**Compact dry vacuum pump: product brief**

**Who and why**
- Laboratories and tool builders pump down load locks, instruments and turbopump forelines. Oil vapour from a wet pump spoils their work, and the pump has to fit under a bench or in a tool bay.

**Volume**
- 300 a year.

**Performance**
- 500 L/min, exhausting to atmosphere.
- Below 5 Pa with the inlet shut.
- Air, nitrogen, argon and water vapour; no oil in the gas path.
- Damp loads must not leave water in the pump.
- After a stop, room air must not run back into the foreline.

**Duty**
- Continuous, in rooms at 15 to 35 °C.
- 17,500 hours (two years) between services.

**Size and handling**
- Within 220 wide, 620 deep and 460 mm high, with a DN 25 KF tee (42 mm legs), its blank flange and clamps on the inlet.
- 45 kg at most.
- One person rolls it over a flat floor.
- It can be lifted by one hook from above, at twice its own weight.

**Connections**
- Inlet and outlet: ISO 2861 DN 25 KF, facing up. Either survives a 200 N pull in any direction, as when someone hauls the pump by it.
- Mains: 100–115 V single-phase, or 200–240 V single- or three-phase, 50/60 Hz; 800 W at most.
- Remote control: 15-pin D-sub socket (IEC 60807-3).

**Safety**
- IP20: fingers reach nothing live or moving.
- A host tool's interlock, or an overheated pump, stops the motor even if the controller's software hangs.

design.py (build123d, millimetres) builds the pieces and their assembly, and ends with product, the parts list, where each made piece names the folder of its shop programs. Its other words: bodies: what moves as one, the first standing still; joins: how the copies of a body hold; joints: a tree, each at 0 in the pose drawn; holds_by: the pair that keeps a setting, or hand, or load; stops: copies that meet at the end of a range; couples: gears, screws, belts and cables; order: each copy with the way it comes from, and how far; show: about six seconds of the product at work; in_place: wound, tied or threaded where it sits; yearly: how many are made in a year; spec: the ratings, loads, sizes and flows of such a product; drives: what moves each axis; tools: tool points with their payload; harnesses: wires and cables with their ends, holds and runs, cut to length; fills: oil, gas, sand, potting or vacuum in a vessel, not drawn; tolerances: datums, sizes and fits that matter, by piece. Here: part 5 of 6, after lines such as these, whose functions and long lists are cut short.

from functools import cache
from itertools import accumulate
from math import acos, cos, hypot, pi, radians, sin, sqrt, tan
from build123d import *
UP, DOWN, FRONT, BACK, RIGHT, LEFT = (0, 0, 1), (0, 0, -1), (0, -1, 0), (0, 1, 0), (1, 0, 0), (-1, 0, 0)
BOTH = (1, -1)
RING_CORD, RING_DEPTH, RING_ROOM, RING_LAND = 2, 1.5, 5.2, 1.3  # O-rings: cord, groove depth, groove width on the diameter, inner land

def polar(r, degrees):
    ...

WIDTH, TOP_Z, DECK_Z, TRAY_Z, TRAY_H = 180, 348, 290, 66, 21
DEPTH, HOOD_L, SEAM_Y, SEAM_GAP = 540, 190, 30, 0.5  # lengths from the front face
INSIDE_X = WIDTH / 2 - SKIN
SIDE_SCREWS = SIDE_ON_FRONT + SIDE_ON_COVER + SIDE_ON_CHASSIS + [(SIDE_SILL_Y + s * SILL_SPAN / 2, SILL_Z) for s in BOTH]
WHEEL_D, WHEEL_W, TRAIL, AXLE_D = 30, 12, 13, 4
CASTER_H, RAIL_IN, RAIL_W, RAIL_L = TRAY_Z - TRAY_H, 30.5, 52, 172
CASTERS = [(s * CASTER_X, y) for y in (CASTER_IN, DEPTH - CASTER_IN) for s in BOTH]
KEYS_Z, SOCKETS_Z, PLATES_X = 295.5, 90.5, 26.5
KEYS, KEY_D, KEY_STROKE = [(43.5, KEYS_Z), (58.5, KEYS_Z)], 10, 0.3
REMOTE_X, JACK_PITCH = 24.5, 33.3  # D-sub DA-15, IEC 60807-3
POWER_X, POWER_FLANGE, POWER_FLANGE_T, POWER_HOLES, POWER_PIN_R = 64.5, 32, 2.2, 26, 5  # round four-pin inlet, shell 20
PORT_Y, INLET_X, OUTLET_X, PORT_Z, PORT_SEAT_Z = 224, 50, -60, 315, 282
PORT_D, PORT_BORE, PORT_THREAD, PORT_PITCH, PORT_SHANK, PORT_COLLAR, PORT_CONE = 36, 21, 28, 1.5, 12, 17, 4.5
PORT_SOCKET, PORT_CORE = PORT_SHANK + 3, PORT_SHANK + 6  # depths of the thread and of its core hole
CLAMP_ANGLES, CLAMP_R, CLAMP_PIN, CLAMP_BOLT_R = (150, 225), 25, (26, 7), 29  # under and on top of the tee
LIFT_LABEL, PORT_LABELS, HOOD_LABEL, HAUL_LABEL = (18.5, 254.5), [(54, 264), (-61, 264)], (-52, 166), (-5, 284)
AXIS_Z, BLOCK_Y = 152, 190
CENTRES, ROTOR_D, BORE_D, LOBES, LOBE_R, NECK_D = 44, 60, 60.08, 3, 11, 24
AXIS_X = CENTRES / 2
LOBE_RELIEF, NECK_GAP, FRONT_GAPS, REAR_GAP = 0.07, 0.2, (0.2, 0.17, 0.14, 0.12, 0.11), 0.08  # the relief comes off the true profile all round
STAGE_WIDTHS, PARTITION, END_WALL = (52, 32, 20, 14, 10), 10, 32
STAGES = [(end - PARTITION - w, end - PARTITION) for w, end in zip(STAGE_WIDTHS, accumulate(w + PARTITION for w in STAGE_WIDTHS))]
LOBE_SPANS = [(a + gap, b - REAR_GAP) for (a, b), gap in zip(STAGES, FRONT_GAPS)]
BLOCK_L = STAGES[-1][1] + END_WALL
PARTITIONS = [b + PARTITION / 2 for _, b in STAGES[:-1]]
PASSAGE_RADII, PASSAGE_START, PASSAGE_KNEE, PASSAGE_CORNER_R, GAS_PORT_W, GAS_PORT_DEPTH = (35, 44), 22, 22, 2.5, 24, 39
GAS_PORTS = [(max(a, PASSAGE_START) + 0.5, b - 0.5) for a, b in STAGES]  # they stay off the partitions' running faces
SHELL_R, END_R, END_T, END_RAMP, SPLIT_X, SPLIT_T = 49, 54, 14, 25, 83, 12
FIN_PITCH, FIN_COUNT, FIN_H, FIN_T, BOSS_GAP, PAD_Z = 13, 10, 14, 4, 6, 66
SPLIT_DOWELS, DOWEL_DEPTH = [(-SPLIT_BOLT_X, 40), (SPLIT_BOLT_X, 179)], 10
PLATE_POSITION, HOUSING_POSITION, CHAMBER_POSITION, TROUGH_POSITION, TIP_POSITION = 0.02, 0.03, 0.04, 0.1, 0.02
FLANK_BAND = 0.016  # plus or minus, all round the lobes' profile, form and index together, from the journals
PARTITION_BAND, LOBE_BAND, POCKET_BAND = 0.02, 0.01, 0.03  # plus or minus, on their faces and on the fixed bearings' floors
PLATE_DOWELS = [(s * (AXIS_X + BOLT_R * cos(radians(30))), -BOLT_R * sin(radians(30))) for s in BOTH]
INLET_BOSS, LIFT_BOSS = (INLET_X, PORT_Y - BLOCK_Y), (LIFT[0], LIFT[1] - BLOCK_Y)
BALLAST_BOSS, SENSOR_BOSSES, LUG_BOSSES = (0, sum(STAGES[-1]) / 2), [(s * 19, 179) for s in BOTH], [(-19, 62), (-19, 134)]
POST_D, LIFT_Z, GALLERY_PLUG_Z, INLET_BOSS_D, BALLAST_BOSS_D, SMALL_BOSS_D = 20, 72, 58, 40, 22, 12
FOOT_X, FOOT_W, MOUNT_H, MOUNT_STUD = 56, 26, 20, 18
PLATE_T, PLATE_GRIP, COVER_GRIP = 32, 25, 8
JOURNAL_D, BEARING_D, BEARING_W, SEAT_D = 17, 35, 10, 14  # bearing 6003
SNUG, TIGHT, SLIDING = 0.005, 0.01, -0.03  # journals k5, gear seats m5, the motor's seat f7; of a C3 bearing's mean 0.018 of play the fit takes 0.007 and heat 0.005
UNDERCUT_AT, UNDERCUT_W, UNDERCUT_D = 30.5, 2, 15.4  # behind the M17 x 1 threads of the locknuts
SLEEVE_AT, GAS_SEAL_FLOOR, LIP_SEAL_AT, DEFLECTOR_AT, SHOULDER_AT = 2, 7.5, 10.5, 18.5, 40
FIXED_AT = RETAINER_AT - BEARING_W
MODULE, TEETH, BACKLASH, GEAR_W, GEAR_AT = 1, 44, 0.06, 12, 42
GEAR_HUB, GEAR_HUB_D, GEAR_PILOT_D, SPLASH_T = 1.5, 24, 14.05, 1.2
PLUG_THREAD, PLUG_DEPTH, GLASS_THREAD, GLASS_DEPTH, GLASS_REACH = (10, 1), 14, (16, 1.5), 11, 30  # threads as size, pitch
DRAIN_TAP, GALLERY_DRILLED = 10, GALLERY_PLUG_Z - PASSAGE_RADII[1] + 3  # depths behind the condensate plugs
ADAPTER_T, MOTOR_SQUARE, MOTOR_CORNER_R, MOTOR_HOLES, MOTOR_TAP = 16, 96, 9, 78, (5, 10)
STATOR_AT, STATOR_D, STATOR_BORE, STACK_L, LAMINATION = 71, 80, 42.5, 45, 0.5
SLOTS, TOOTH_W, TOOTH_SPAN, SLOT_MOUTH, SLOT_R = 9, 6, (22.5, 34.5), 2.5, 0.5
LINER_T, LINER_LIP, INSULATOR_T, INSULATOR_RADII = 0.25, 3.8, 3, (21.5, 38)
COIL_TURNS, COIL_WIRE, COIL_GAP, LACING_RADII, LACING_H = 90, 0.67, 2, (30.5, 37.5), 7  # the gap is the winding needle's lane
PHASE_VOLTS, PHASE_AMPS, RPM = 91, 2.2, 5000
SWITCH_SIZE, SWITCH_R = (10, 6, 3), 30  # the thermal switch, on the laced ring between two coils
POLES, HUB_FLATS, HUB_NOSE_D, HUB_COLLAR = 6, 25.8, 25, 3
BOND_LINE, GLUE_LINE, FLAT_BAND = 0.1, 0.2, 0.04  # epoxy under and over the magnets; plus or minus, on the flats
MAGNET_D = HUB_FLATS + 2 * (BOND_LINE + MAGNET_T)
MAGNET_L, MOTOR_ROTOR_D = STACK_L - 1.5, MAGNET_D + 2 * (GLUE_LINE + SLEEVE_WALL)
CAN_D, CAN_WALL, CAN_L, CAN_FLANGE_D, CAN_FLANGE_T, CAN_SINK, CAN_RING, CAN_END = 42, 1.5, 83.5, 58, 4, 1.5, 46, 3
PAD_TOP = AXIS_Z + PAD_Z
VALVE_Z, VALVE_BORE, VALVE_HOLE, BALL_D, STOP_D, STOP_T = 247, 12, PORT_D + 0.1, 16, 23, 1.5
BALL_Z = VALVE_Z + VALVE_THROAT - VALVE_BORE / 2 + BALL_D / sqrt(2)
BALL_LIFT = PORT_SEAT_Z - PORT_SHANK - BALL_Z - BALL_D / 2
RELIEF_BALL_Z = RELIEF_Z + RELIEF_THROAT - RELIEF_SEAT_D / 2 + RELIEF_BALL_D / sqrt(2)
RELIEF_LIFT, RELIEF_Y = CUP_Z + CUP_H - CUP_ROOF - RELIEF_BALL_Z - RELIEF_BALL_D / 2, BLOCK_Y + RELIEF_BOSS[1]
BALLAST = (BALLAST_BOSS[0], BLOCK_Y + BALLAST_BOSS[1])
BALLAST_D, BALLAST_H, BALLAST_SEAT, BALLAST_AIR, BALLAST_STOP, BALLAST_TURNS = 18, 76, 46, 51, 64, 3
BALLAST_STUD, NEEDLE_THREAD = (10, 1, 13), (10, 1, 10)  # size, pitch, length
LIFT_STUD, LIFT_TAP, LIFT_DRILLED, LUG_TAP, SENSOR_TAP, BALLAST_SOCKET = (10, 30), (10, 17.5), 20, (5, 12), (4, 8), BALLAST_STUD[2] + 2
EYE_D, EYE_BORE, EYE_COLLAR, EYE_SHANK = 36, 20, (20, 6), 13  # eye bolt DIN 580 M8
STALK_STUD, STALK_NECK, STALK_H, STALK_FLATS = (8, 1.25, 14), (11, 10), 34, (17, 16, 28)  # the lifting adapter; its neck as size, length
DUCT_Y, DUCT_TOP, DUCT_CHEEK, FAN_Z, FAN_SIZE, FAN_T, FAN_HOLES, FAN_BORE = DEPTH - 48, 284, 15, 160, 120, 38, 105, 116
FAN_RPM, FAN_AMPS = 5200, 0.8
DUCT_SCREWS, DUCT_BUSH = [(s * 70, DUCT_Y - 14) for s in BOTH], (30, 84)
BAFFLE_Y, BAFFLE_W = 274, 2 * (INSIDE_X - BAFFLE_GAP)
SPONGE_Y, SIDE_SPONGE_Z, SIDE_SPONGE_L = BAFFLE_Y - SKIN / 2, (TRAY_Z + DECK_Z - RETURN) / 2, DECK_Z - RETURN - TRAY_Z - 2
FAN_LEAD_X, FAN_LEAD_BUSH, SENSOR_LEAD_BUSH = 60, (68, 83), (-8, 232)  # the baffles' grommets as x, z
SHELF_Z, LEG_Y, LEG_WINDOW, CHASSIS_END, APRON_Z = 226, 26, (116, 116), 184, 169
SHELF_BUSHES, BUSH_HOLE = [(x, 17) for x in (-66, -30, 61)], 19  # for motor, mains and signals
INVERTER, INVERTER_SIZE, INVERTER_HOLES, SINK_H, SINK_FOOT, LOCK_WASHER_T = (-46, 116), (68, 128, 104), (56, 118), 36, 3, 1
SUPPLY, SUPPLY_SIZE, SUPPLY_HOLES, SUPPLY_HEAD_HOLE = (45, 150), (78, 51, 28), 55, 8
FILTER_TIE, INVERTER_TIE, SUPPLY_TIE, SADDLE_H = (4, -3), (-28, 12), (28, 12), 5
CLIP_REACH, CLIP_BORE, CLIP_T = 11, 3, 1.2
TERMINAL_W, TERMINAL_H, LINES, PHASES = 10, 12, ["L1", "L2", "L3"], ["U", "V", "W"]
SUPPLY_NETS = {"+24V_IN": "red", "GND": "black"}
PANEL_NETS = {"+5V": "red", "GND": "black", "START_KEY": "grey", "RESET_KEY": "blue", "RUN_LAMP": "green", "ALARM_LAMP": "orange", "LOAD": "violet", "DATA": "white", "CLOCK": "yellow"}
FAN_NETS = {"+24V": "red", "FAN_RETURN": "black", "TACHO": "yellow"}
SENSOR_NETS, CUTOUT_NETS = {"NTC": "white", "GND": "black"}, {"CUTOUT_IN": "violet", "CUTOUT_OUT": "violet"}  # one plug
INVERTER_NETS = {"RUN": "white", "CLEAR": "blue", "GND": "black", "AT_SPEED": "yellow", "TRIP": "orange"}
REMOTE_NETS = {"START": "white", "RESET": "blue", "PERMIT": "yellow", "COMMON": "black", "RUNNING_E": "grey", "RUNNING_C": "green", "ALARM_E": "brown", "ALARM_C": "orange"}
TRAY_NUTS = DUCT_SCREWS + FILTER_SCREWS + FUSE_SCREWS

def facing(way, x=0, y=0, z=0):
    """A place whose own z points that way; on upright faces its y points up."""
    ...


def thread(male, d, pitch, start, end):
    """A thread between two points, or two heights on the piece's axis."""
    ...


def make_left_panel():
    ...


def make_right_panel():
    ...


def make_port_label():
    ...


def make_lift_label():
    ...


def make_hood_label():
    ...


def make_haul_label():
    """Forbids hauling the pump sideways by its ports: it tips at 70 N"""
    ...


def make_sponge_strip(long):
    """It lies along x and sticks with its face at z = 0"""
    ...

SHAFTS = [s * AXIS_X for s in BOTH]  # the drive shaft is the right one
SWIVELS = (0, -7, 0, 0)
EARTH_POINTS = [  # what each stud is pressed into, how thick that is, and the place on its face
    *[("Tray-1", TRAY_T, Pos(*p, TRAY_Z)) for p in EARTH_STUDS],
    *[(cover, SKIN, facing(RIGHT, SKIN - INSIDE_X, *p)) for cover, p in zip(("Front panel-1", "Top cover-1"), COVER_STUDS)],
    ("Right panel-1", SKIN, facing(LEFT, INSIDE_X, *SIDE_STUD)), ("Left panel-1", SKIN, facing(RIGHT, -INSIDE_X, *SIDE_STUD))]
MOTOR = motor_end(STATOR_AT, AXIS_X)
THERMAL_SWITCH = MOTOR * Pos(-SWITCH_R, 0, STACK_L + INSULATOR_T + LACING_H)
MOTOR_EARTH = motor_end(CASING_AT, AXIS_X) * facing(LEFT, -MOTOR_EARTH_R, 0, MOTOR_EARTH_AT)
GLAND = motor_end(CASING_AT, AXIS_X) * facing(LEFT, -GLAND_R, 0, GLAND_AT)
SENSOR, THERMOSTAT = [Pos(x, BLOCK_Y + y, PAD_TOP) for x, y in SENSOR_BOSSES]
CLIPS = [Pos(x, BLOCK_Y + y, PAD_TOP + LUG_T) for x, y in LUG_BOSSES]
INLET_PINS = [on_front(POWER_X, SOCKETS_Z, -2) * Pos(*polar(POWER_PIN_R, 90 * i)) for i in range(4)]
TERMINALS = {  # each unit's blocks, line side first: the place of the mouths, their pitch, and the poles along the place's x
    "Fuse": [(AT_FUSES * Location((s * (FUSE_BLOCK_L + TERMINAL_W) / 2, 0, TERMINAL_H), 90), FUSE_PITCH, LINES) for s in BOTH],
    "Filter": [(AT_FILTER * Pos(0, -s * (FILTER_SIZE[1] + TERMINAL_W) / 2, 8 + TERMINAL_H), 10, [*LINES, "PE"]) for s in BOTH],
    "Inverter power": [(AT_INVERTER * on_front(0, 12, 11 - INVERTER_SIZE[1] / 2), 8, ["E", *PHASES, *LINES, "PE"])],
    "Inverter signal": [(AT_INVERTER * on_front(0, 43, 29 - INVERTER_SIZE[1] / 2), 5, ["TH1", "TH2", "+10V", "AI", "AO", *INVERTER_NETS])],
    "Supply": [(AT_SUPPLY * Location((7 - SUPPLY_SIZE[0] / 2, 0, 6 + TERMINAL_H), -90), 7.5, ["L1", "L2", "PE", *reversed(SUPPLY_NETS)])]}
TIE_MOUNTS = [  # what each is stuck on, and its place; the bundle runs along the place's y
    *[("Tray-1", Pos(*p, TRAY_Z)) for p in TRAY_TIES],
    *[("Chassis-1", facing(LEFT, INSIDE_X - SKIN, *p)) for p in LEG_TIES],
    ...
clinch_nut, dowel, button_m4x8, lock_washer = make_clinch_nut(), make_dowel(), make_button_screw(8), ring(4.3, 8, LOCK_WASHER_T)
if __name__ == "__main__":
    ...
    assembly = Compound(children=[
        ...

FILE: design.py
        Pos(*LIFT_LABEL, DECK_Z) * make_lift_label(),  # Lift label-1
        *[Pos(*p, DECK_Z) * make_port_label() for p in PORT_LABELS],  # Port label
        Pos(*HOOD_LABEL, TOP_Z) * make_hood_label(),  # Hood label-1
        Pos(*HAUL_LABEL, DECK_Z) * make_haul_label(),  # Haul label-1
        facing(RIGHT, INSIDE_X) * make_right_panel(),  # Right panel-1
        facing(RIGHT, -WIDTH / 2) * make_left_panel(),  # Left panel-1
        *[facing(way, -way[0] * INSIDE_X, SPONGE_Y, SIDE_SPONGE_Z) * Rot(0, 0, 90) * make_sponge_strip(SIDE_SPONGE_L) for way in (LEFT, RIGHT)],  # Side strip
        *[facing(way, way[0] * WIDTH / 2, y, z) * button_m4x8 for way in (RIGHT, LEFT) for y, z in SIDE_SCREWS],  # Side screw
    ])


# ---- The product

def made(name, material, finish, **more):
    return {name: {"folder": name.lower().replace(" ", "_"), "material": material, "finish": finish, **more}}


def bought(what, *names, **more):
    return {name: {"bought": what, **more} for name in names}


def copies(name, last, first=1):
    return [f"{name}-{n}" for n in range(first, last + 1)]


def joined(names, to, how):
    return [[name, to, how] for name in names]


def put(names, way=None, travel=30):
    step = {"put": [names] if isinstance(names, str) else names}
    return {**step, "from": list(way), "travel": travel} if way else step


def screwed(name, count, way, travel=30):
    return [put(copies(f"{name} {part}", count), way, travel) for part in ("washer", "screw")]


def group(name, *steps):
    return {"group": name, "steps": list(steps)}


def hinge(name, at, axis, on="frame", **more):
    return {"name": name, "type": "hinge", "on": on, "moves": name, "at": list(at), "axis": list(axis), **more}


def slide(name, at, axis, travel, **more):
    return {**hinge(name, at, axis, **more), "type": "slide", "range": [0, travel]}


def stud_thread(d, pitch, long, land=0):
    return thread(True, d, pitch, -land - 2 * pitch, -long)


def stage_port(n, side):
    """A point in the port above (1) or below (-1) a chamber."""
    return [0, BLOCK_Y + sum(GAS_PORTS[n]) / 2, AXIS_Z + side * PASSAGE_RADII[0]]


def on_shaft(n):
    """What both shafts carry alike: 1 is the drive shaft, 2 the driven one."""
    return [f"{name}-{n}" for name in ("Floating bearing inner ring", "Fixed bearing inner ring", "Shim")] + [
        f"{name}-{k}" for name in ("Seal sleeve", "Deflector", "Locknut") for k in (n, n + 2)]


def bearing_end(plate, bearing, first, way):
    """The steps that fit a side plate and its two bearings; first is 1 at the motor and 3 at the gears."""
    def pair(name):
        return copies(name, first + 1, first)

    return [
        put(pair("Seal sleeve"), way, 120), put(pair("Plate dowel"), way),
        group(plate.lower(), put(f"{plate}-1"), put(pair("Lip seal"), way, 40), put(f"Breather filter-{(first + 1) // 2}", way),
              *([put(copies("Gas seal", 2), FRONT), put(copies("Catch plug", 2), DOWN)] if first > 1 else []),
              put(f"End seal-{first}", tuple(-v for v in way)), put(f"End seal-{first + 1}", way)),
        put(f"@{plate.lower()}", way, 130), put(copies("Plate screw", 3 * first + 3, 3 * first - 2), way, 50),
        put(pair("Deflector"), way, 110), *([put(copies("Shim", 2), way, 50)] if first > 1 else []),
        *[put([f"{bearing} inner ring-{n}", f"{bearing} outer ring-{n}"], way, 110) for n in (1, 2)],
        put(pair("Locknut"), way, 100)]


def earth_nut(n, *path):
    return [{"put": [f"Earth {part}-{n}"], "path": list(path)} for part in ("washer", "nut")]


def side_closed(side, way, n):
    """The steps that fit the n-th side panel; its earth strap goes under the nut while it lies beside the cabinet."""
    stud, count = len(EARTH_POINTS) - 2 + n, len(SIDE_SCREWS)
    return [group(side.lower(), put(f"{side} panel-1"), put(f"Earth stud-{stud}", way), put(f"Side strip-{n}", (-way[0], 0, 0)), *earth_nut(stud, [-15 * way[0], 0, 0])),
            put(f"@{side.lower()}", way), put(copies("Side screw", n * count, (n - 1) * count + 1), way)]


def clamped_on(fitting, carrier, n):
    """The steps that set a fitting on a centring ring and close the n-th clamp round it."""
    angle = CLAMP_ANGLES[n - 1]
    return [
        put([f"{carrier}-1", f"{carrier} seal-1"], UP), put(fitting, UP),
        {"put": [f"Clamp jaw-{2 * n - 1}"], "path": [[*polar(10.3, angle + 90), 0], [0, 0, 50]]}, put(f"Clamp jaw-{2 * n}", (*polar(1, angle - 90), 0)),
        put(f"Clamp link-{n}", (*polar(1, angle), 0), 15), put(copies("Clamp pin", 2 * n, 2 * n - 1), UP),
        {"put": [f"Clamp bolt-{n}"], "path": [[*polar(-8, angle), 0], [0, 0, 50]]}]


STEEL, WHITE, GREY, STAINLESS = "steel DC01", "#e3e1dc paint", "#55585c paint", "stainless steel 304"
FKM = {"material": "rubber FKM", "finish": "black rubber"}
RUBBER = {"material": "rubber CR", "finish": "black rubber"}
PLATED = {"material": "mild steel S235", "finish": "zinc steel"}
SPRUNG = {"material": "spring steel", "finish": "zinc steel"}
CASTER = "swivel castor, 30 mm wheel, plate 26 x 40, 25 kg"
FAN = "axial fan 120 x 38 with brushless motor, 24 V 19 W, 310 m3/h, 240 Pa, soft start, tacho output"
NECK_SEAL = "floating carbon ring seal 23.68 x 32 x 5, two halves with stop lugs and a garter spring"
SPONGE, SILICONE_FOAM = "self-adhesive silicone sponge strip 10 x 5, 200 C", {"material": "foam", "finish": "#8a3b2c plastic"}
DRIVE = "sensorless motor inverter 100-240 V 750 W, with boost stage"
PSU, MAINS_FILTER = "enclosed power supply 100-240 V to 24 V 25 W", "three-phase mains filter 250 V 10 A"
BLOCK = {"material": "PBT-GF30 V0", "finish": "#4f9a5c plastic"}
POWER_INLET = "round flange receptacle, shell 20, 4 pins, 250 V 15 A"
REMOTE = "D-sub DA-15 socket, solder cups"
FUSE_BLOCK = "three-pole fuse block with clips 6.3 x 32, 250 V 20 A"
DISPLAY = "four-digit seven-segment LED display 0.36 inch, 2 V 10 mA"
SWITCH = "tact switch 12 x 12, 24 V 50 mA, with return spring"
SNAP_CAP = "snap cap 13 mm with cup washer for M4"
KF_CLAMP, KF_RING, KF_SCREEN = "KF25 hinged clamp with wing nut", "KF25 centring ring with FKM O-ring", "KF25 centring ring with wire mesh 1.6 and FKM O-ring"
LOCKNUT_THREADS = [thread(True, JOURNAL_D, 1, face + way * (UNDERCUT_AT + UNDERCUT_W), face + way * SHOULDER_AT) for face, way in ((0, -1), (BLOCK_L, 1))]
PORT_MALE = stud_thread(PORT_THREAD, PORT_PITCH, PORT_SHANK, RING_LAND)

HOUSING_DATUMS = {s: [[SPLIT_X - 2, BLOCK_L / 2, 0], [0, 0, s * (END_R - 3)]] for s in BOTH}  # joint face, front face


def dowel_holes(places, zone=PLATE_POSITION):
    return [{"at": list(p), "size": "H7", "position": zone} for p in places]


def chamber_walls(side):
    """The bores and partition faces of a housing half, which set the running gaps."""
    x, z = polar(BORE_D / 2, 20 * side)
    return [*({"at": [s * (AXIS_X + x), (a + b) / 2, z], "size": "H7", "position": CHAMBER_POSITION} for a, b in STAGES for s in BOTH),
            *({"at": [s * AXIS_X, b + 1, side * NECK_D / 2], "size": "H10", "position": TROUGH_POSITION} for _, b in STAGES for s in BOTH),
            *({"at": [AXIS_X + x - LOBE_R, y, z], "place": PARTITION_BAND} for stage in STAGES for y in stage if y)]


def running_faces():
    """The journals, the ground circles over the lobes' tips, the necks, each lobe's flanks with their index, and the lobe faces of a rotor."""
    form = 2 * FLANK_BAND - TIP_POSITION
    return [*({"at": [(JOURNAL_D + SNUG) / 2, 0, z], "size": "js5", "ra": 0.4} for z in (-FIXED_AT, BLOCK_L + FIXED_AT)),
            *({"at": [0, 0, sum(stage) / 2], "d": ROTOR_D - 2 * LOBE_RELIEF, "size": "js6", "position": TIP_POSITION} for stage in STAGES),
            *({"at": [NECK_D / 2 - NECK_GAP, 0, z], "size": "h6", "position": TIP_POSITION, "ra": 0.4} for z in (*PARTITIONS, BLOCK_L - END_WALL / 2)),
            *({"at": [*polar(ROTOR_D / 2 - LOBE_RELIEF, 360 * k / LOBES), sum(stage) / 2], "size": [-form, form], "position": TIP_POSITION} for stage in STAGES for k in range(LOBES)),
            *({"at": [ROTOR_D / 2 - LOBE_R, 0, z], "place": LOBE_BAND} for span in LOBE_SPANS for z in span)]


def port_female(x, y, top):
    return thread(False, PORT_THREAD, PORT_PITCH, (x, y, top - RING_DEPTH), (x, y, top - PORT_SOCKET))


# ---- Wiring

def point(place, x=0, y=0, z=0):
    return [round(v, 2) for v in (place * Pos(x, y, z)).position]


def direction(axis):
    return [round(v) for v in axis.direction]


def terminals(unit, used, n=1):
    """Ferrules in the used poles of a unit's n-th block."""
    place, pitch, poles = TERMINALS[unit][n - 1]
    spots = {pole: (poles.index(pole) - (len(poles) - 1) / 2) * pitch for pole in used}
    return {"on": f"{unit} terminals-{n}", "by": "ferrule", "at": point(place, sum(spots.values()) / len(spots)), "out": direction(place.z_axis), "row": direction(place.x_axis),
            "pins": {pole: point(place, x) for pole, x in spots.items()}}


def ring_terminal(on, place, out):
    return {"on": on, "by": "ring M4", "at": point(place), "out": out, "row": direction(place.z_axis)}


def eyelet(n, out):
    return ring_terminal(f"Earth stud-{n}", EARTH_POINTS[n - 1][2], out)


def plug(ref, on="Control board-1"):
    return {"board": on, "ref": ref}


def ties(bundle_d, *numbers):
    places = {n: TIE_MOUNTS[n - 1][1] for n in numbers}
    return {f"tie {n}": {"tie": f"Tie mount-{n}", "at": point(place, z=SADDLE_H + bundle_d / 2), "along": direction(place.y_axis)} for n, place in places.items()}


def through(n, aside=0):
    """A point in one of the shelf's grommets."""
    return [SHELF_BUSHES[n - 1][0] + aside, SHELF_BUSHES[n - 1][1], SHELF_Z]


def mains(start, end, poles, stage="", amps=7.5):
    colours = {"L1": "brown", "L2": "black", "L3": "grey", "PE": "green-yellow"}
    return [[pole + stage * (pole in LINES), f"{start}.{pole}", f"{end}.{pole}", f"AWG16 {colours[pole]}", amps * (pole in LINES)] for pole in poles]


def plug_wires(nets, end, size, amps, by_name=False, after=0):
    """The wires from a plug of the control board, after so many of its pins, to the other end's pins in turn or by name."""
    return [[net, f"board.{after + n}", f"{end}.{net if by_name else n}", f"{size} {colour}", amps] for n, (net, colour) in enumerate(nets.items(), 1)]


# The motor's leads go through the gland before its lid is shut, and both sockets are soldered on the bench; each is laid here in one step
HARNESSES = [
    {"name": "Filter earth", "after": "Filter screw-2",
     "ends": {"stud": eyelet(2, LEFT), "filter": terminals("Filter", ["PE"])},
     "runs": [["stud", 64, [-7, 75, 85], [-16, 75, 101], "filter"]],
     "wires": [["PE", "stud.1", "filter.PE", "AWG16 green-yellow"]]},
    {"name": "Fuse links", "after": "Fuse block screw-2",
     "ends": {"fuses": terminals("Fuse", LINES, 2), "filter": terminals("Filter", LINES)},
     "runs": [["fuses", 76, [-51, 58, 112], "filter"]],
     "wires": mains("fuses", "filter", LINES, "_FUSED")},
    {"name": "Mains inlet", "after": "Front screw-4",
     "ends": {"inlet": {"on": "Power inlet insert-1", "by": "solder", "at": [POWER_X, 17, SOCKETS_Z], "out": BACK,
                        "pins": {pole: point(place, z=-19) for pole, place in zip(["PE", *LINES], INLET_PINS)}},
              "fuses": terminals("Fuse", LINES), "stud": eyelet(1, FRONT)},
     "holds": {"fork": {"at": [POWER_X, 30, SOCKETS_Z], "along": BACK}},
     "runs": [["inlet", 12, "fork"], ["fork", 100, [45, 44, 97], [12, 42, 108], "fuses"], ["fork", 55, [64, 52, 82], "stud"]],
     "wires": [*mains("inlet", "fuses", LINES), ["PE", "inlet.PE", "stud.1", "AWG16 green-yellow"]]},
    {"name": "Mains feed", "after": "Chassis screw-4",
     "ends": {"filter": terminals("Filter", [*LINES, "PE"], 2), "inverter": terminals("Inverter power", [*LINES, "PE"]),
              "supply": terminals("Supply", ["L1", "L2", "PE"])},
     "holds": {**ties(9.2, 12, 8), **ties(6, 13), "fork": {"at": [-30, 19, 240], "along": UP}},
     "runs": [["filter", 47, [-39, 122, 108], "tie 12", 135, [-35, 66, 122], [-31, 22, 152], "tie 8", 57, through(2), "fork"], ["fork", 65, [-30, 32, 268], "inverter"],
              ["fork", 100, [-14, 32, 266], "tie 13", 95, [6, 146, 272], "supply"]],
     "wires": [*mains("filter", "inverter", [*LINES, "PE"], "_FILTERED"), *mains("filter", "supply", ["L1", "L2", "PE"], "_FILTERED", 0.3)]},
    {"name": "Motor leads", "after": "Chassis screw-4",
     "ends": {"motor": {"on": "Stator winding-1", "by": "lead", "at": point(MOTOR, -LACING_RADII[1], 0, STACK_L + INSULATOR_T + LACING_H - 2.5), "out": LEFT},
              "switch": {"on": "Thermal switch-1", "by": "lead", "at": point(THERMAL_SWITCH, -SWITCH_SIZE[0] / 2, 0, SWITCH_SIZE[2] / 2), "out": LEFT},
              "casing": ring_terminal("Motor earth screw-1", MOTOR_EARTH * Pos(0, 0, LOCK_WASHER_T), UP),
              "inverter": terminals("Inverter power", ["E", *PHASES]), "trip": terminals("Inverter signal", ["TH1", "TH2"])},
     "holds": {"gland": {"by": "Cable gland-1", "at": point(GLAND, z=7), "along": LEFT}, **ties(6, 7), "fork": {"at": [-66, 20, 245], "along": UP}},
     "runs": [["motor", 20.2, "gland"], ["switch", 23, "gland"], ["casing", 120, [-40, 80, 186], [-58, 40, 170], "tie 7"],
              {"via": ["gland", 105, [-68, 52, 153], [-67, 20, 162], "tie 7", 62, through(1), "fork"], "cover": "sleeve"},
              ["fork", 60, [-63, 32, 270], "inverter"], ["fork", 100, [-66, 38, 296], "trip"]],
     "wires": [*[[phase, f"inverter.{phase}", f"motor.{n}", f"AWG18 silicone {colour}", PHASE_AMPS] for n, (phase, colour) in enumerate(zip(PHASES, ("red", "white", "black")), 1)],
               ["PE", "inverter.E", "casing.1", "AWG16 green-yellow"],
               *[[f"TH{n}", f"trip.TH{n}", f"switch.{n}", "AWG26 PTFE violet", 0.01] for n in (1, 2)]]},
    {"name": "Front panel earth", "after": "Front screw-4",
     "ends": {"tray": eyelet(3, FRONT), "panel": eyelet(7, DOWN)},
     "runs": [["tray", 95, [-70, 30, 84], [-78, 20, 116], "panel"]],
     "wires": [["PE", "tray.1", "panel.1", "AWG16 green-yellow"]]},
    {"name": "Top cover earth", "after": "Rear screw-2",
     "ends": {"tray": eyelet(4, LEFT), "cover": eyelet(8, DOWN)},
     "runs": [["tray", 90, [-74, DEPTH - 28, 84], [-78, DEPTH - 19, 116], "cover"]],
     "wires": [["PE", "tray.1", "cover.1", "AWG16 green-yellow"]]},
    *[{"name": f"{side} panel earth", "after": "Rear screw-2",
       "ends": {"tray": eyelet(5 + n, BACK), "panel": eyelet(9 + n, BACK)},
       "runs": [["tray", 130, [s * 76, 252, 70], [s * 80, 266, 86], [s * 85, 252, 102], "panel"]],
       "wires": [["PE", "tray.1", "panel.1", "AWG16 green-yellow"]]} for n, (side, s) in enumerate(zip(("Right", "Left"), BOTH))],
    {"name": "24 V lead", "after": "Control board screw-4",
     "ends": {"board": plug("J1"), "supply": terminals("Supply", SUPPLY_NETS)},
     "runs": [["board", 60, [14, 123, 270], "supply"]],
     "wires": plug_wires(SUPPLY_NETS, "supply", "AWG20", 1, by_name=True)},

    {"name": "Inverter signals", "after": "Control board screw-4",
     "ends": {"board": plug("J5"), "inverter": terminals("Inverter signal", INVERTER_NETS)},
     "runs": [["board", 115, [6, 62, 282], [-14, 50, 303], [-31, 58, 305], "inverter"]],
     "wires": plug_wires(INVERTER_NETS, "inverter", "AWG24", 0.01, by_name=True)},
    {"name": "Fan lead", "after": "Duct screw-2",
     "ends": {"fan": {"on": "Fan frame-1", "by": "lead", "at": [40, DUCT_Y + FAN_T - 1, FAN_Z - FAN_SIZE / 2], "out": DOWN}, "board": {**plug("J3"), "after": "Chassis screw-4"}},
     "holds": {**ties(3.5, 1, 2, 3, 4), **{name: {**tie, "after": "Chassis screw-4"} for name, tie in ties(3.5, 5, 6).items()}},
     "runs": [{"via": ["fan", 88, [DUCT_BUSH[0], DUCT_Y, DUCT_BUSH[1]], "tie 1", 118, [33, 400, 73], "tie 2",
                       120, [FAN_LEAD_BUSH[0] - 3, BAFFLE_Y, FAN_LEAD_BUSH[1] - 3], "tie 3", 135, [34, 185, 73], "tie 4", 135, [68, 98, 80], [80, 55, 88], "tie 5", 81, "tie 6",
                       150, through(3, 4), [73, 34, 250], [79, 78, 258], "board"], "cover": "sleeve"}],
     "wires": plug_wires(FAN_NETS, "fan", "AWG24", FAN_AMPS)},
    {"name": "Sensor lead", "after": "Chassis screw-4",
     "ends": {"sensor": {"on": "Temperature sensor-1", "by": "lead", "at": point(SENSOR, z=10), "out": UP},
              "cutout": {"on": "Block thermostat-1", "by": "lead", "at": point(THERMOSTAT, z=10), "out": UP}, "board": plug("J4")},
     "holds": {**{f"clip {n}": {"by": f"Cable clip-{n}", "at": point(place, CLIP_REACH, 0, CLIP_BORE / 2 + CLIP_T), "along": FRONT} for n, place in enumerate(CLIPS, 1)}, **ties(CLIP_BORE, 10)},
     "runs": [{"via": ["sensor", 66, [17, 354, 239], [6, 338, 230], "clip 2", 74, [SENSOR_LEAD_BUSH[0], BAFFLE_Y, SENSOR_LEAD_BUSH[1] - 4.5], "clip 1", 145, [2, 214, 238], [48, 186, 258], "tie 10", 66, [71, 120, 260], "board"], "cover": "sleeve"},
              {"via": ["cutout", 60, [-18, 354, 239], [-12, 340, 230], "clip 2"], "cover": "sleeve"}],
     "wires": [*plug_wires(SENSOR_NETS, "sensor", "AWG26 PTFE", 0.005), *plug_wires(CUTOUT_NETS, "cutout", "AWG26 PTFE", 0.01, after=len(SENSOR_NETS))]},
    {"name": "Remote lead", "after": "Front screw-4",
     "ends": {"socket": {"on": "Remote socket insert-1", "by": "solder", "at": [REMOTE_X, 10, SOCKETS_Z + 1.42], "out": BACK, "row": LEFT, "pitch": 2.74}, "board": plug("J6")},
     "holds": ties(3.4, 11, 9),
     "runs": [["socket", 55, [REMOTE_X, 25, 103], "tie 11", 76, "tie 9", 112, through(3, -3), [59, 22, 255], [61, 36, 264], "board"]],
     "wires": plug_wires(REMOTE_NETS, "socket", "AWG26", 0.05)},
    {"name": "Display lead", "after": "Front screw-4",
     "ends": {"display": plug("J1", "Display board-1"), "board": plug("J2")},
     "runs": [["display", 65, [24, 44, 274], "board"]],
     "wires": plug_wires(PANEL_NETS, "display", "AWG26", 0.2)},
]

product = {
    "name": "Compact dry vacuum pump",
    "yearly": 300,
    "pieces": {
        # Cabinet
        **made("Tray", STEEL, WHITE), **made("Caster rail", STEEL, WHITE), **made("Sill", STEEL, WHITE),
        **made("Front panel", STEEL, WHITE), **made("Top cover", STEEL, WHITE), **made("Lower air baffle", STEEL, WHITE),
        **made("Upper shroud", STEEL, GREY), **made("Lower shroud", STEEL, GREY), **made("Air baffle", STAINLESS, "stainless steel"),
        **made("Left panel", STEEL, WHITE), **made("Right panel", STEEL, WHITE),
        **made("Chassis", "galvanised steel DX51D", "zinc steel"), **made("Supply plate", "galvanised steel DX51D", "zinc steel"),
        **made("Fan duct", "galvanised steel DX51D", "zinc steel"),
        **made("Overlay", "PET", "#2a2a33 plastic"), **made("Rating plate", "PET", "#858585 plastic"),
        **made("Remote label", "PET", "#1e1e1e plastic"), **made("Voltage label", "PET", "#1e1e1e plastic"), **made("Port label", "PET", "#20222b plastic"),
        **made("Hazard label", "PET", "#d9b310 plastic"), **made("Lift label", "PET", "#d9b310 plastic"), **made("Hood label", "PET", "#f2f6f2 plastic"),
        **made("Haul label", "PET", "#d9b310 plastic"),
        **made("Display board", "FR4", "green plastic"), **made("Control board", "FR4", "green plastic"),
        # Pump block and motor
        **made("Lower housing", "cast iron", "nickel", threads=[thread(False, *PLUG_THREAD, (*BALLAST_BOSS, -GALLERY_PLUG_Z), (*BALLAST_BOSS, DRAIN_TAP - GALLERY_PLUG_Z))]),
        **made("Upper housing", "cast iron", "nickel", threads=[
            port_female(*INLET_BOSS, PAD_Z), thread(False, 10, 1, (*BALLAST_BOSS, PAD_Z - RING_DEPTH), (*BALLAST_BOSS, PAD_Z - BALLAST_SOCKET))]),
        **made("Drive rotor", "ductile iron GJS-600", "nickel", threads=LOCKNUT_THREADS), **made("Driven rotor", "ductile iron GJS-600", "nickel", threads=LOCKNUT_THREADS),
        **made("Motor side plate", "cast iron", "nickel"), **made("Gear side plate", "cast iron", GREY),
        **made("Seal sleeve", "stainless steel 420", "stainless steel"), **made("Deflector", "stainless steel 303", "stainless steel"),
        **made("Bearing retainer", STAINLESS, "stainless steel"), **made("End washer", STAINLESS, "stainless steel"), **made("Splash disc", STEEL, "steel"),
        **made("Drive gear", "nitriding steel 31CrMoV9", "blackened steel"), **made("Driven gear", "nitriding steel 31CrMoV9", "blackened steel"),
        **made("Taper bush", "steel C45", "blackened steel"), **made("Gear cover", "aluminium A356", GREY),
        **made("Motor flange", "aluminium 6061-T6", "aluminium"), **made("Motor can", "PEEK", "#b9a583 plastic"),
        **made("Motor casing", "aluminium A356", "aluminium"), **made("Motor lid", "aluminium 5052-H32", "aluminium"),
        **made("Stator core", "electrical steel M400-50A", "steel"), **made("Stator winding", "copper winding", "copper"),
        **made("End insulator", "aramid paper", "#e8dcb5 plastic"), **made("Slot liner", "aramid paper", "#e8dcb5 plastic"),
        **made("Phase separator", "aramid paper", "#e8dcb5 plastic"),
        **made("Magnet hub", "steel C45", "nickel"), **made("Magnet sleeve", STAINLESS, "stainless steel"),
        # Ports, silencer and valves
        **made("Port flange", STAINLESS, "stainless steel", threads=[PORT_MALE]),
        **made("Inlet pipe", "aluminium 6061-T6", "aluminium", threads=[PORT_MALE, port_female(0, 0, PORT_SEAT_Z - PAD_TOP)]),
        **made("Lifting post", "steel C45", "zinc steel"), **made("Lifting adapter", "steel C45", "zinc steel", threads=[stud_thread(*STALK_STUD)]),
        **made("Silencer shell", STAINLESS, "stainless steel"), **made("Silencer cap", STAINLESS, "stainless steel"),
        **made("Silencer baffle", STAINLESS, "stainless steel"), **made("Choke tube", STAINLESS, "stainless steel"),
        **made("Silencer spigot", STAINLESS, "stainless steel"), **made("Silencer lug", STAINLESS, "stainless steel"),
        **made("Check valve body", STAINLESS, "stainless steel", threads=[port_female(0, 0, PORT_SEAT_Z - VALVE_Z)]),
        **made("Ball stop", STAINLESS, "stainless steel"),
        **made("Drain neck", STAINLESS, "stainless steel"), **made("Drain pipe", STAINLESS, "stainless steel", threads=[thread(False, *PLUG_THREAD, 0, -DRAIN_TAP)]),
        **made("Relief valve body", STAINLESS, "stainless steel"), **made("Relief valve cup", STAINLESS, "stainless steel"),
        **made("Ballast valve body", "aluminium 6061-T6", "aluminium", threads=[stud_thread(*BALLAST_STUD, RING_LAND), thread(False, *NEEDLE_THREAD[:2], BALLAST_H, BALLAST_H - NEEDLE_THREAD[2])]),
        **made("Ballast needle", "stainless steel 303", "stainless steel", threads=[thread(True, *NEEDLE_THREAD[:2], BALLAST_H - BALLAST_SEAT - 9, BALLAST_H - BALLAST_SEAT)]),
        # Standard parts
        **bought("ISO7045 M4x8", "Duct screw", "Chassis screw", "Inverter screw", "Supply plate screw", "Filter screw", "Motor earth screw", "Shroud screw, thread lock"),
        **bought("ISO7045 M3x4", "Supply screw"), **bought("ISO7045 M3x8", "Control board screw", "Display board screw", "Power inlet screw"),
        **bought("ISO7045 M4x12", "Fuse block screw"), **bought("ISO7045 M4x45", "Fan screw"),
        **bought("ISO7380 M4x8", "Front screw", "Rear screw", "Side screw"), **bought("ISO7380 M4x10", "Caster screw"),
        **bought("ISO4762 M6x25", "Housing screw"), **bought("ISO4762 M6x35", "Plate screw"),
        **bought("ISO4762 M5x16", "Gear cover screw", "Motor flange screw", "Motor screw"), **bought("ISO4762 M5x20", "Lug screw, thread lock"), **bought("ISO4762 M5x12", "Shaft screw, thread lock"),
        **bought("ISO4762 M4x10", "Retainer screw, thread lock", "Lid screw"), **bought("ISO4762 M4x16", "Bush screw, thread lock"),
        **bought("ISO2338 6x16", "Housing dowel", "Plate dowel", "Flange dowel"), **bought("ROD M10x30", "Lifting stud, thread lock"),
        **bought("ISO4026 M3x6", "Needle stop screw, thread lock"), **bought("ISO4026 M5x12", "Stator set screw, thread lock"),
        **bought("CLINCH M4", "Tray nut", "Rail nut", "Sill nut", "Duct nut", "Chassis nut", "Front panel nut", "Top cover nut"),
        **bought("STANDOFF M3x10", "Control standoff", "Display standoff"), **bought("STUD M4x12", "Earth stud"),
        **bought("ISO4032 M3", "Power inlet nut", "Jack post nut"), **bought("ISO4032 M4", "Earth nut"), **bought("ISO7040 M6", "Mount nut"),
        **bought("ISO7089 M6", "Mount washer"), **bought("serrated lock washer M4", "Lock washer", "Supply plate washer", "Earth washer", "Motor earth washer", **SPRUNG),
        **bought("spring washer DIN 7980 M3", "Power inlet washer", **SPRUNG), **bought("spring washer DIN 7980 M4", "Caster washer", "Lid washer", "Fan washer", **SPRUNG),
        **bought("spring washer DIN 7980 M5", "Gear cover washer", "Motor flange washer", "Motor washer", **SPRUNG), **bought("spring washer DIN 7980 M6", "Housing washer", **SPRUNG),
        **bought("GLAND M12", "Cable gland"), **bought("ISO7089 M8", "Adapter washer"), **bought("ISO7040 M8", "Adapter nut"),
        **bought("eye bolt DIN 580 M8, C15E, 140 kg", "Eye bolt, thread lock", **PLATED, threads=[thread(True, 8, 1.25, 0, -EYE_SHANK)]),
        **bought("ball bearing 6003 C3, open", "Fixed bearing inner ring", "Fixed bearing outer ring", material="bearing steel 100Cr6", finish="steel"),
        **bought("ball bearing 6003-2Z C3, PFPE vacuum grease", "Floating bearing inner ring", "Floating bearing outer ring", material="bearing steel 100Cr6", finish="steel"),
        **bought("self-locking shaft nut KM3, M17 x 1", "Locknut", material="steel C45", finish="steel", threads=[thread(False, JOURNAL_D, 1, 0, 5)]),
        **bought("shim pack 17 x 23 x 0.7", "Shim", material="spring steel", finish="steel"),
        **bought("wave spring 30.5 x 34.5 x 0.65, free 4.7, 120 N at 3", "Wave spring", material="stainless spring steel 301", finish="stainless steel", flexible=True),
        **bought("parallel key DIN 6885 A 5 x 5 x 10", "Gear key", material="steel C45", finish="steel"),
        **bought("parallel key DIN 6885 A 5 x 5 x 25", "Motor key", material="steel C45", finish="steel"),
        **bought("ORING 28x2", "Port seal", **FKM), **bought("ORING 46x2", "Can seal", **FKM), **bought("ORING 12.5x2", "Spigot seal", **FKM),
        **bought("ORING 10x2", "Ballast seal", **FKM), **bought("ORING 4.3x1.5", "Needle seal", **FKM), **bought("ORING 18.5x2", "Relief valve seal", **FKM),
        **bought("O-ring FKM 95 x 2.5", "End seal", **FKM), **bought("O-ring cord FKM 2 mm, 212 long", "Split seal", **FKM),
        **bought("rotary shaft seal 22 x 32 x 7, FKM with PTFE lip, 5 bar", "Lip seal", **FKM), **bought("pressure shaft seal 22 x 32 x 6, FKM with dry-running PTFE lip, 5 bar", "Gas seal", **FKM),
        **bought(NECK_SEAL, "Neck ring", material="graphite", finish="#2b2b2d plastic"), **bought(NECK_SEAL, "Garter spring", material="stainless spring steel 301", finish="stainless steel"),
        **bought(f"{SPONGE}, 171 long", "Deck strip", **SILICONE_FOAM), **bought(f"{SPONGE}, 206 long", "Side strip", **SILICONE_FOAM), **bought(f"{SPONGE}, 215 long", "Shroud strip", **SILICONE_FOAM),
        **bought("fluted press-on knob 24 x 18 with skirt, for a knurled shaft of 6", "Ballast knob", material="PA6-GF30", finish="black plastic"),
        **bought("sintered filter plug 6 x 6, 20 micron", "Breather filter", material="sintered stainless steel", finish="stainless steel"),
        **bought("valve ball FKM 16 mm", "Check ball", **FKM), **bought("valve ball FKM 12 mm", "Relief ball", **FKM),
        **bought("stainless screw plug M10 x 1 with FKM seal", "Condensate plug", material=STAINLESS, finish="stainless steel", threads=[thread(True, 10, 1, 0, -8)]),
        **bought("screw plug M10 x 1 with FKM seal", "Oil plug", "Catch plug", **PLATED, threads=[thread(True, 10, 1, 0, -8)]),
        **bought("oil sight glass M16 x 1.5 with FKM seal", "Sight glass", material="brass C360", finish="brass", threads=[thread(True, 16, 1.5, 0, -8)]),
        **bought("sintered air filter M5 with non-return valve", "Ballast filter", material="sintered bronze", finish="bronze", threads=[thread(True, 5, 0.8, 0, -4)]),
        **bought("rubber mount 25 x 20, two studs M6 x 18, 55 Shore A", "Vibration mount", **RUBBER, grams=30,
                 threads=[thread(True, 6, 1, 0, -MOUNT_STUD), thread(True, 6, 1, MOUNT_H, MOUNT_H + MOUNT_STUD)]),
        # Bought units
        **bought(CASTER, "Caster plate", "Caster fork", **PLATED), **bought(CASTER, "Caster axle", material="cold-heading steel C10C", finish="blackened steel"),
        **bought(CASTER, "Caster wheel", material="PA6", finish="black plastic"),
        **bought("loaf magnet NdFeB N38UH 43.5 x 14 x 5, nickel-plated, 180 C", "Magnet", material="magnet NdFeB", finish="nickel", grams=21),
        **bought("bimetal thermal switch for windings, opens at 130 C, 250 V 2 A", "Thermal switch", material="PPS-GF40", finish="white plastic", grams=1),
        **bought(FAN, "Fan frame", material="PBT-GF30", finish="black plastic", grams=220), **bought(FAN, "Fan impeller", material="PBT-GF30", finish="black plastic", grams=110),
        **bought(DRIVE, "Inverter", material="PC-ABS V0", finish="dark grey plastic", grams=550),
        **bought(DRIVE, "Inverter heat sink", material="aluminium 6063-T6", finish="aluminium", grams=310),
        **bought(PSU, "Power supply", material="aluminium 5052-H32", finish="aluminium", grams=200,
                 threads=[thread(False, 3, 0.5, (s * SUPPLY_HOLES / 2, 0, 0), (s * SUPPLY_HOLES / 2, 0, 5.5)) for s in BOTH]),
        **bought(MAINS_FILTER, "Mains filter", **PLATED, grams=300),
        **bought(DRIVE, "Inverter power terminals", "Inverter signal terminals", **BLOCK), **bought(PSU, "Supply terminals", **BLOCK), **bought(MAINS_FILTER, "Filter terminals", **BLOCK),
        **bought(FUSE_BLOCK, "Fuse block", "Fuse terminals", material="PBT-GF30 V0", finish="black plastic"), **bought(FUSE_BLOCK, "Fuse clip", material="phosphor bronze", finish="nickel", flexible=True),
        **bought("ceramic fuse 6.3 x 32, T 10 A 250 V", "Fuse", material="steatite", finish="white plastic", grams=3),
        **bought("NTC temperature sensor 10 k, M4 stud, 150 C", "Temperature sensor", material="brass C360", finish="brass", threads=[thread(True, 4, 0.7, 0, -6)]),
        **bought("bimetal thermostat, M4 stud, opens at 130 C, gold contacts 30 V 1 A", "Block thermostat", material="brass C360", finish="brass", threads=[thread(True, 4, 0.7, 0, -6)]),
        **bought(POWER_INLET, "Power inlet shell", material="zinc", finish="chrome"), **bought(POWER_INLET, "Power inlet insert", material="PBT-GF30 V0", finish="#14142a plastic"),
        **bought(POWER_INLET, "Power inlet pin", material="brass C360", finish="chrome"),
        **bought(REMOTE, "Remote socket shell", **PLATED), **bought(REMOTE, "Remote socket insert", material="PBT-GF30 V0", finish="white plastic"),
        **bought("D-sub jack post, M3 stud", "Jack post", material="brass C360", finish="nickel", threads=[thread(True, 3, 0.5, 0, -6)]),
        **bought(DISPLAY, "Hour display", material="PC", finish="#363640 plastic"), **bought(DISPLAY, "Display digit", material="PC", finish="#77777a plastic"),
        **bought("green LED 3 mm 2 V 10 mA on spacer", "Run lamp", material="PC", finish="#3d5244 plastic"),
        **bought("red LED 3 mm 2 V 10 mA on spacer", "Alarm lamp", material="PC", finish="#54393b plastic"),
        **bought(SWITCH, "Key switch", "Key plunger", material="PBT-GF30", finish="black plastic"),
        **bought("round tact switch cap 10 mm, grey", "Start key", material="ABS", finish="#74747f plastic"),
        **bought("round tact switch cap 10 mm, blue", "Reset key", material="ABS", finish="#3558a8 plastic"),
        **bought(SNAP_CAP, "Screw cap", material="LDPE", finish="#e8e6e1 plastic"), **bought(SNAP_CAP, "Cup washer", **PLATED),
        **bought("membrane grommet for 45 mm hole", "Port grommet", **RUBBER), **bought("grommet 18 x 25", "Ballast grommet", "Drain grommet", **RUBBER),
        **bought("blind grommet for 30 mm hole in 1 mm sheet", "Deck plug", **RUBBER), **bought("blind grommet for 30 mm hole in 2.5 mm sheet", "Tray plug", **RUBBER),
        **bought("grommet 15 x 19", "Cable grommet", **RUBBER), **bought("blind grommet for 12 mm hole", "Lift plug", **RUBBER),
        **bought("self-adhesive cable tie mount 19 x 19", "Tie mount", material="PA6", finish="white plastic"),
        **bought("P-clip 3 mm for M5, stainless with silicone liner", "Cable clip", material=STAINLESS, finish="stainless steel"),
        **bought("KF25 dust cap", "Dust cap", material="LDPE", finish="#dcdcd6 plastic"),
        **bought(KF_RING, "Centring ring", material=STAINLESS, finish="stainless steel"), **bought(KF_RING, "Centring ring seal", **FKM),
        **bought(KF_SCREEN, "Inlet strainer", material=STAINLESS, finish="stainless steel"), **bought(KF_SCREEN, "Inlet strainer seal", **FKM),
        **bought("KF25 short tee, 42 mm legs", "Inlet tee", material=STAINLESS, finish="stainless steel"),  # to order: the stock tee has 50 mm legs
        **bought("KF25 blank flange", "Blank flange", material=STAINLESS, finish="stainless steel"),
        **bought(KF_CLAMP, "Clamp jaw", material="aluminium A380", finish="aluminium"), **bought(KF_CLAMP, "Clamp link", "Clamp pin", "Clamp bolt", **PLATED),
    },
    "bodies": {
        "frame": ["Tray-1"],
        "drive rotor": ["Drive rotor-1", "Drive gear-1", "Gear key-1", "Splash disc-1", "Magnet hub-1", *copies("Magnet", POLES), "Magnet sleeve-1", "Motor key-1",
                        *copies("End washer", 2), *copies("Shaft screw, thread lock", 2), *on_shaft(1)],
        "driven rotor": ["Driven rotor-1", "Driven gear-1", "Taper bush-1", *copies("Bush screw, thread lock", 3), *on_shaft(2)],
        "fan": ["Fan impeller-1"],
        "check valve": ["Check ball-1"],
        "relief valve": ["Relief ball-1"],
        "gas ballast": ["Ballast needle-1", "Needle seal-1", "Ballast knob-1"],
        "start key": ["Start key-1", "Key plunger-1"],
        "reset key": ["Reset key-1", "Key plunger-2"],
        "dust cap": ["Dust cap-1"],
        **{f"swivel {n}": [f"Caster fork-{n}", f"Caster axle-{n}"] for n in range(1, 5)},
        **{f"wheel {n}": [f"Caster wheel-{n}"] for n in range(1, 5)},
    },
    "joins": [
        *joined(copies("Caster rail", 2) + copies("Sill", 4) + ["Lower air baffle-1"], "Tray-1", "weld"),  # rails stitch-welded, the rest spot-welded
        ["Air baffle-1", "Silencer shell-1", "weld"],  # tacked
        *joined(copies("Silencer cap", 2) + copies("Silencer lug", 2) + ["Silencer spigot-1", "Check valve body-1", "Relief valve cup-1", "Drain neck-1"], "Silencer shell-1", "weld"),  # TIG
        ["Drain neck-1", "Drain pipe-1", "weld"],
        ["Silencer baffle-1", "Silencer shell-1", "weld"],  # through the open front end; held at both ends, the choke tube rings above 3 kHz, far from the lobes' 250 and 500 Hz
        *joined(copies("Silencer baffle", 2) + ["Silencer cap-2"], "Choke tube-1", "weld"), ["Ball stop-1", "Port flange-2", "weld"],
        *joined(copies("Tray nut", len(TRAY_NUTS)), "Tray-1", "press"), *[[f"Rail nut-{n + 1}", f"Caster rail-{n // 8 + 1}", "press"] for n in range(16)],
        *[[f"Sill nut-{n}", f"Sill-{(n + 1) // 2}", "press"] for n in range(1, 9)],
        *[[f"Earth stud-{n}", sheet, "press"] for n, (sheet, *_) in enumerate(EARTH_POINTS, 1)], *joined(copies("Duct nut", 4), "Fan duct-1", "press"),
        *joined(copies("Chassis nut", 14) + copies("Control standoff", 4), "Chassis-1", "press"),
        *joined(copies("Front panel nut", 4) + copies("Display standoff", 4), "Front panel-1", "press"),
        *joined(copies("Top cover nut", 10), "Top cover-1", "press"),
        *joined(copies("Housing dowel", 2) + copies("Plate dowel", 4), "Lower housing-1", "press"), *joined(copies("Flange dowel", 2), "Motor flange-1", "press"),
        *[[name, shaft, "press"] for n, shaft in enumerate(("Drive rotor-1", "Driven rotor-1"), 1) for name in on_shaft(n) if "sleeve" in name or "ring" in name],
        *joined([*copies("Lip seal", 2), "Breather filter-1"], "Motor side plate-1", "press"), *joined(copies("Lip seal", 4, 3) + copies("Gas seal", 2) + ["Breather filter-2"], "Gear side plate-1", "press"),
        ["Drive gear-1", "Drive rotor-1", "press"], *joined(["Driven rotor-1", "Driven gear-1"], "Taper bush-1", "press"),  # its screws wedge the bush between them
        *joined(["Upper housing-1", "Relief valve body-1"], "Relief valve seal-1", "press"),  # the valve floats on its squeezed rings, shut in by the silencer
        ["Stator core-1", "Motor casing-1", "press"],  # shrunk in
        *joined(copies("End insulator", 2) + copies("Slot liner", SLOTS), "Stator core-1", "glue"),  # the winding and its varnish hold them
        *joined([*copies("End insulator", 2), *copies("Phase separator", SLOTS), "Thermal switch-1"], "Stator winding-1", "glue"),  # laced and varnished
        *joined(copies("Magnet", POLES), "Magnet hub-1", "glue"), *joined(copies("Magnet", POLES), "Magnet sleeve-1", "glue"),  # vacuum epoxy
        *joined(copies("Clamp jaw", 2), "Port flange-1", "clamp"), *joined(copies("Clamp jaw", 4), "Inlet tee-1", "clamp"), *joined(copies("Clamp jaw", 4, 3), "Blank flange-1", "clamp"),
        *[[f"Fuse clip-{n + 1}", f"Fuse-{n % 3 + 1}", "clamp"] for n in range(6)], *joined(copies("Fuse clip", 6), "Fuse block-1", "press"),
        *[[f"Screw cap-{n}", f"Cup washer-{n}", "snap"] for n in range(1, 7)],
        *joined(["Power inlet shell-1", *copies("Power inlet pin", 4)], "Power inlet insert-1", "press"), ["Remote socket insert-1", "Remote socket shell-1", "press"],
        ["Start key-1", "Key plunger-1", "press"], ["Reset key-1", "Key plunger-2", "press"], ["Ballast knob-1", "Ballast needle-1", "press"],
        *joined(["Hour display-1", "Run lamp-1", "Alarm lamp-1", *copies("Key switch", 2)], "Display board-1", "solder"),
        *[[f"Tie mount-{n}", base, "glue"] for n, (base, _) in enumerate(TIE_MOUNTS, 1)],
        *joined(["Overlay-1", "Rating plate-1", "Remote label-1", "Voltage label-1", "Hazard label-1"], "Front panel-1", "glue"),
        *joined(["Lift label-1", "Hood label-1", "Haul label-1", *copies("Port label", 2)], "Top cover-1", "glue"),
        *joined(["Ballast grommet-1", "Lift plug-1", "Deck plug-1", *copies("Port grommet", 2)], "Top cover-1", "snap"),
        *joined(copies("Tray plug", 2), "Tray-1", "snap"), ["Drain grommet-1", "Left panel-1", "snap"],
        *joined(copies("Cable grommet", 3), "Chassis-1", "snap"), ["Cable grommet-4", "Fan duct-1", "snap"],
        ["Cable grommet-5", "Lower air baffle-1", "snap"], ["Cable grommet-6", "Air baffle-1", "snap"],
        ["Shroud strip-1", "Lower shroud-1", "glue"], ["Deck strip-1", "Top cover-1", "glue"], ["Side strip-1", "Right panel-1", "glue"], ["Side strip-2", "Left panel-1", "glue"],
    ],
    "joints": [
        hinge("drive rotor", (AXIS_X, BLOCK_Y, AXIS_Z), BACK),
        hinge("driven rotor", (-AXIS_X, BLOCK_Y, AXIS_Z), BACK),
        hinge("fan", (0, DUCT_Y + FAN_T / 2, FAN_Z), BACK),
        slide("check valve", (OUTLET_X, PORT_Y, BALL_Z), UP, BALL_LIFT, holds_by="load"),
        slide("relief valve", (OUTLET_X, RELIEF_Y, RELIEF_BALL_Z), UP, RELIEF_LIFT, holds_by="load"),
        {**hinge("gas ballast", (*BALLAST, DECK_Z), UP), "type": "screw", "pitch": 1, "range": [0, 360 * BALLAST_TURNS], "holds_by": ["Needle seal-1", "Ballast valve body-1"]},
        *[slide(name, (x, 0, z), BACK, KEY_STROKE, holds_by="hand") for name, (x, z) in zip(("start key", "reset key"), KEYS)],  # the switch's own spring returns it
        slide("dust cap", (OUTLET_X, PORT_Y, PORT_Z), UP, 60, loose=True),
        *[hinge(f"swivel {n}", (*p, CASTER_H - 6), UP) for n, p in enumerate(CASTERS, 1)],
        *[hinge(f"wheel {n}", Vector(*p, WHEEL_D / 2) + Vector(polar(TRAIL, turn)), (*polar(1, turn + 90), 0), on=f"swivel {n}")
          for n, (p, turn) in enumerate(zip(CASTERS, SWIVELS), 1)],
    ],
    "stops": [
        {"joint": "check valve", "at": 0, "between": ["Check ball-1", "Check valve body-1"]},
        {"joint": "check valve", "at": BALL_LIFT, "between": ["Check ball-1", "Ball stop-1"]},
        {"joint": "relief valve", "at": 0, "between": ["Relief ball-1", "Relief valve body-1"]},
        {"joint": "relief valve", "at": RELIEF_LIFT, "between": ["Relief ball-1", "Relief valve cup-1"]},
        {"joint": "gas ballast", "at": 0, "between": ["Ballast needle-1", "Ballast valve body-1"]},
        {"joint": "gas ballast", "at": 360 * BALLAST_TURNS, "between": ["Ballast needle-1", "Needle stop screw, thread lock-1"]},
        *[{"joint": name, "at": at, "between": [f"Key plunger-{n}", f"Key switch-{n}"]} for n, name in ((1, "start key"), (2, "reset key")) for at in (0, KEY_STROKE)],
    ],
    "couples": [{"follows": "driven rotor", "drive": "drive rotor", "ratio": -1, "between": ["Driven gear-1", "Drive gear-1"]}],
    "drives": [
        {"joint": "drive rotor", "by": ["Stator core-1", "Magnet hub-1"], "rated": 1.15, "peak": 2.3, "speed": RPM * 6, "brake": False},
        {"joint": "fan", "by": ["Fan frame-1", "Fan impeller-1"], "rated": 0.025, "peak": 0.04, "speed": FAN_RPM * 6, "brake": False},  # torques estimated from its 19 W
    ],
    "tools": [{"on": "Port flange-1", "at": [INLET_X, PORT_Y, PORT_Z], "payload_kg": 3}],  # the foreline's fittings and gauge
    "tolerances": {
        "Lower housing": {"datums": HOUSING_DATUMS[-1], "features": dowel_holes(
            [(*p, -4) for p in SPLIT_DOWELS] + [(x, y, z) for y in (4, BLOCK_L - 4) for x, z in PLATE_DOWELS], HOUSING_POSITION) + chamber_walls(-1)},
        "Upper housing": {"datums": HOUSING_DATUMS[1], "features": dowel_holes([(*p, 4) for p in SPLIT_DOWELS], HOUSING_POSITION) + chamber_walls(1)},
        **{name: {"datums": [[JOURNAL_D / 2 + 1.5, 0, BLOCK_L + SLEEVE_AT]], "features": running_faces()} for name in ("Drive rotor", "Driven rotor")},
        **{name: {"datums": [[0, END_R - 3, 0]], "features": dowel_holes([(*p, 4) for p in PLATE_DOWELS]) + [
            {"at": [x, 0, PLATE_T - BEARING_W / 2], "size": "H6", "position": PLATE_POSITION} for x in SHAFTS] + floors}
           for name, floors in (("Motor side plate", []), ("Gear side plate", [{"at": [x, BEARING_D / 2 - 0.5, FIXED_AT], "place": POCKET_BAND} for x in SHAFTS]))},
        "Motor flange": {"datums": [[0, END_R - 3, 0]], "features": dowel_holes([(*p, 4) for p in PLATE_DOWELS]) + [
            {"at": [AXIS_X + CAN_FLANGE_D / 2, 0, ADAPTER_T - CAN_SINK / 2], "size": "H7", "position": CHAMBER_POSITION}]},
        # The gears' teeth are of grade 6 to their bores; a pair is marked and meshed so that its run-outs cancel.
        **{name: {"datums": [[GEAR_HUB_D / 2 - 2, 0, SHOULDER_AT - GEAR_AT]], "features": [{"at": [size / 2, 0, 0], "size": "H6"}]}
           for name, size in (("Drive gear", SEAT_D), ("Driven gear", GEAR_PILOT_D))},
        "Magnet hub": {"datums": [[HUB_NOSE_D / 2 - 2, 0, SHOULDER_AT - STATOR_AT], [SEAT_D / 2, 0, 0]], "features": [
            {"at": [*polar(HUB_FLATS / 2, 360 * k / POLES), STACK_L / 2], "place": FLAT_BAND} for k in range(POLES)]},
        "Magnet sleeve": {"datums": [[MOTOR_ROTOR_D / 2 - 0.3, 0, 0]], "features": [{"at": [0, 0, STACK_L / 2], "d": MAGNET_D + 2 * GLUE_LINE, "size": "H9"}]},
        "together": [["Lower housing", "Upper housing"]],
    },
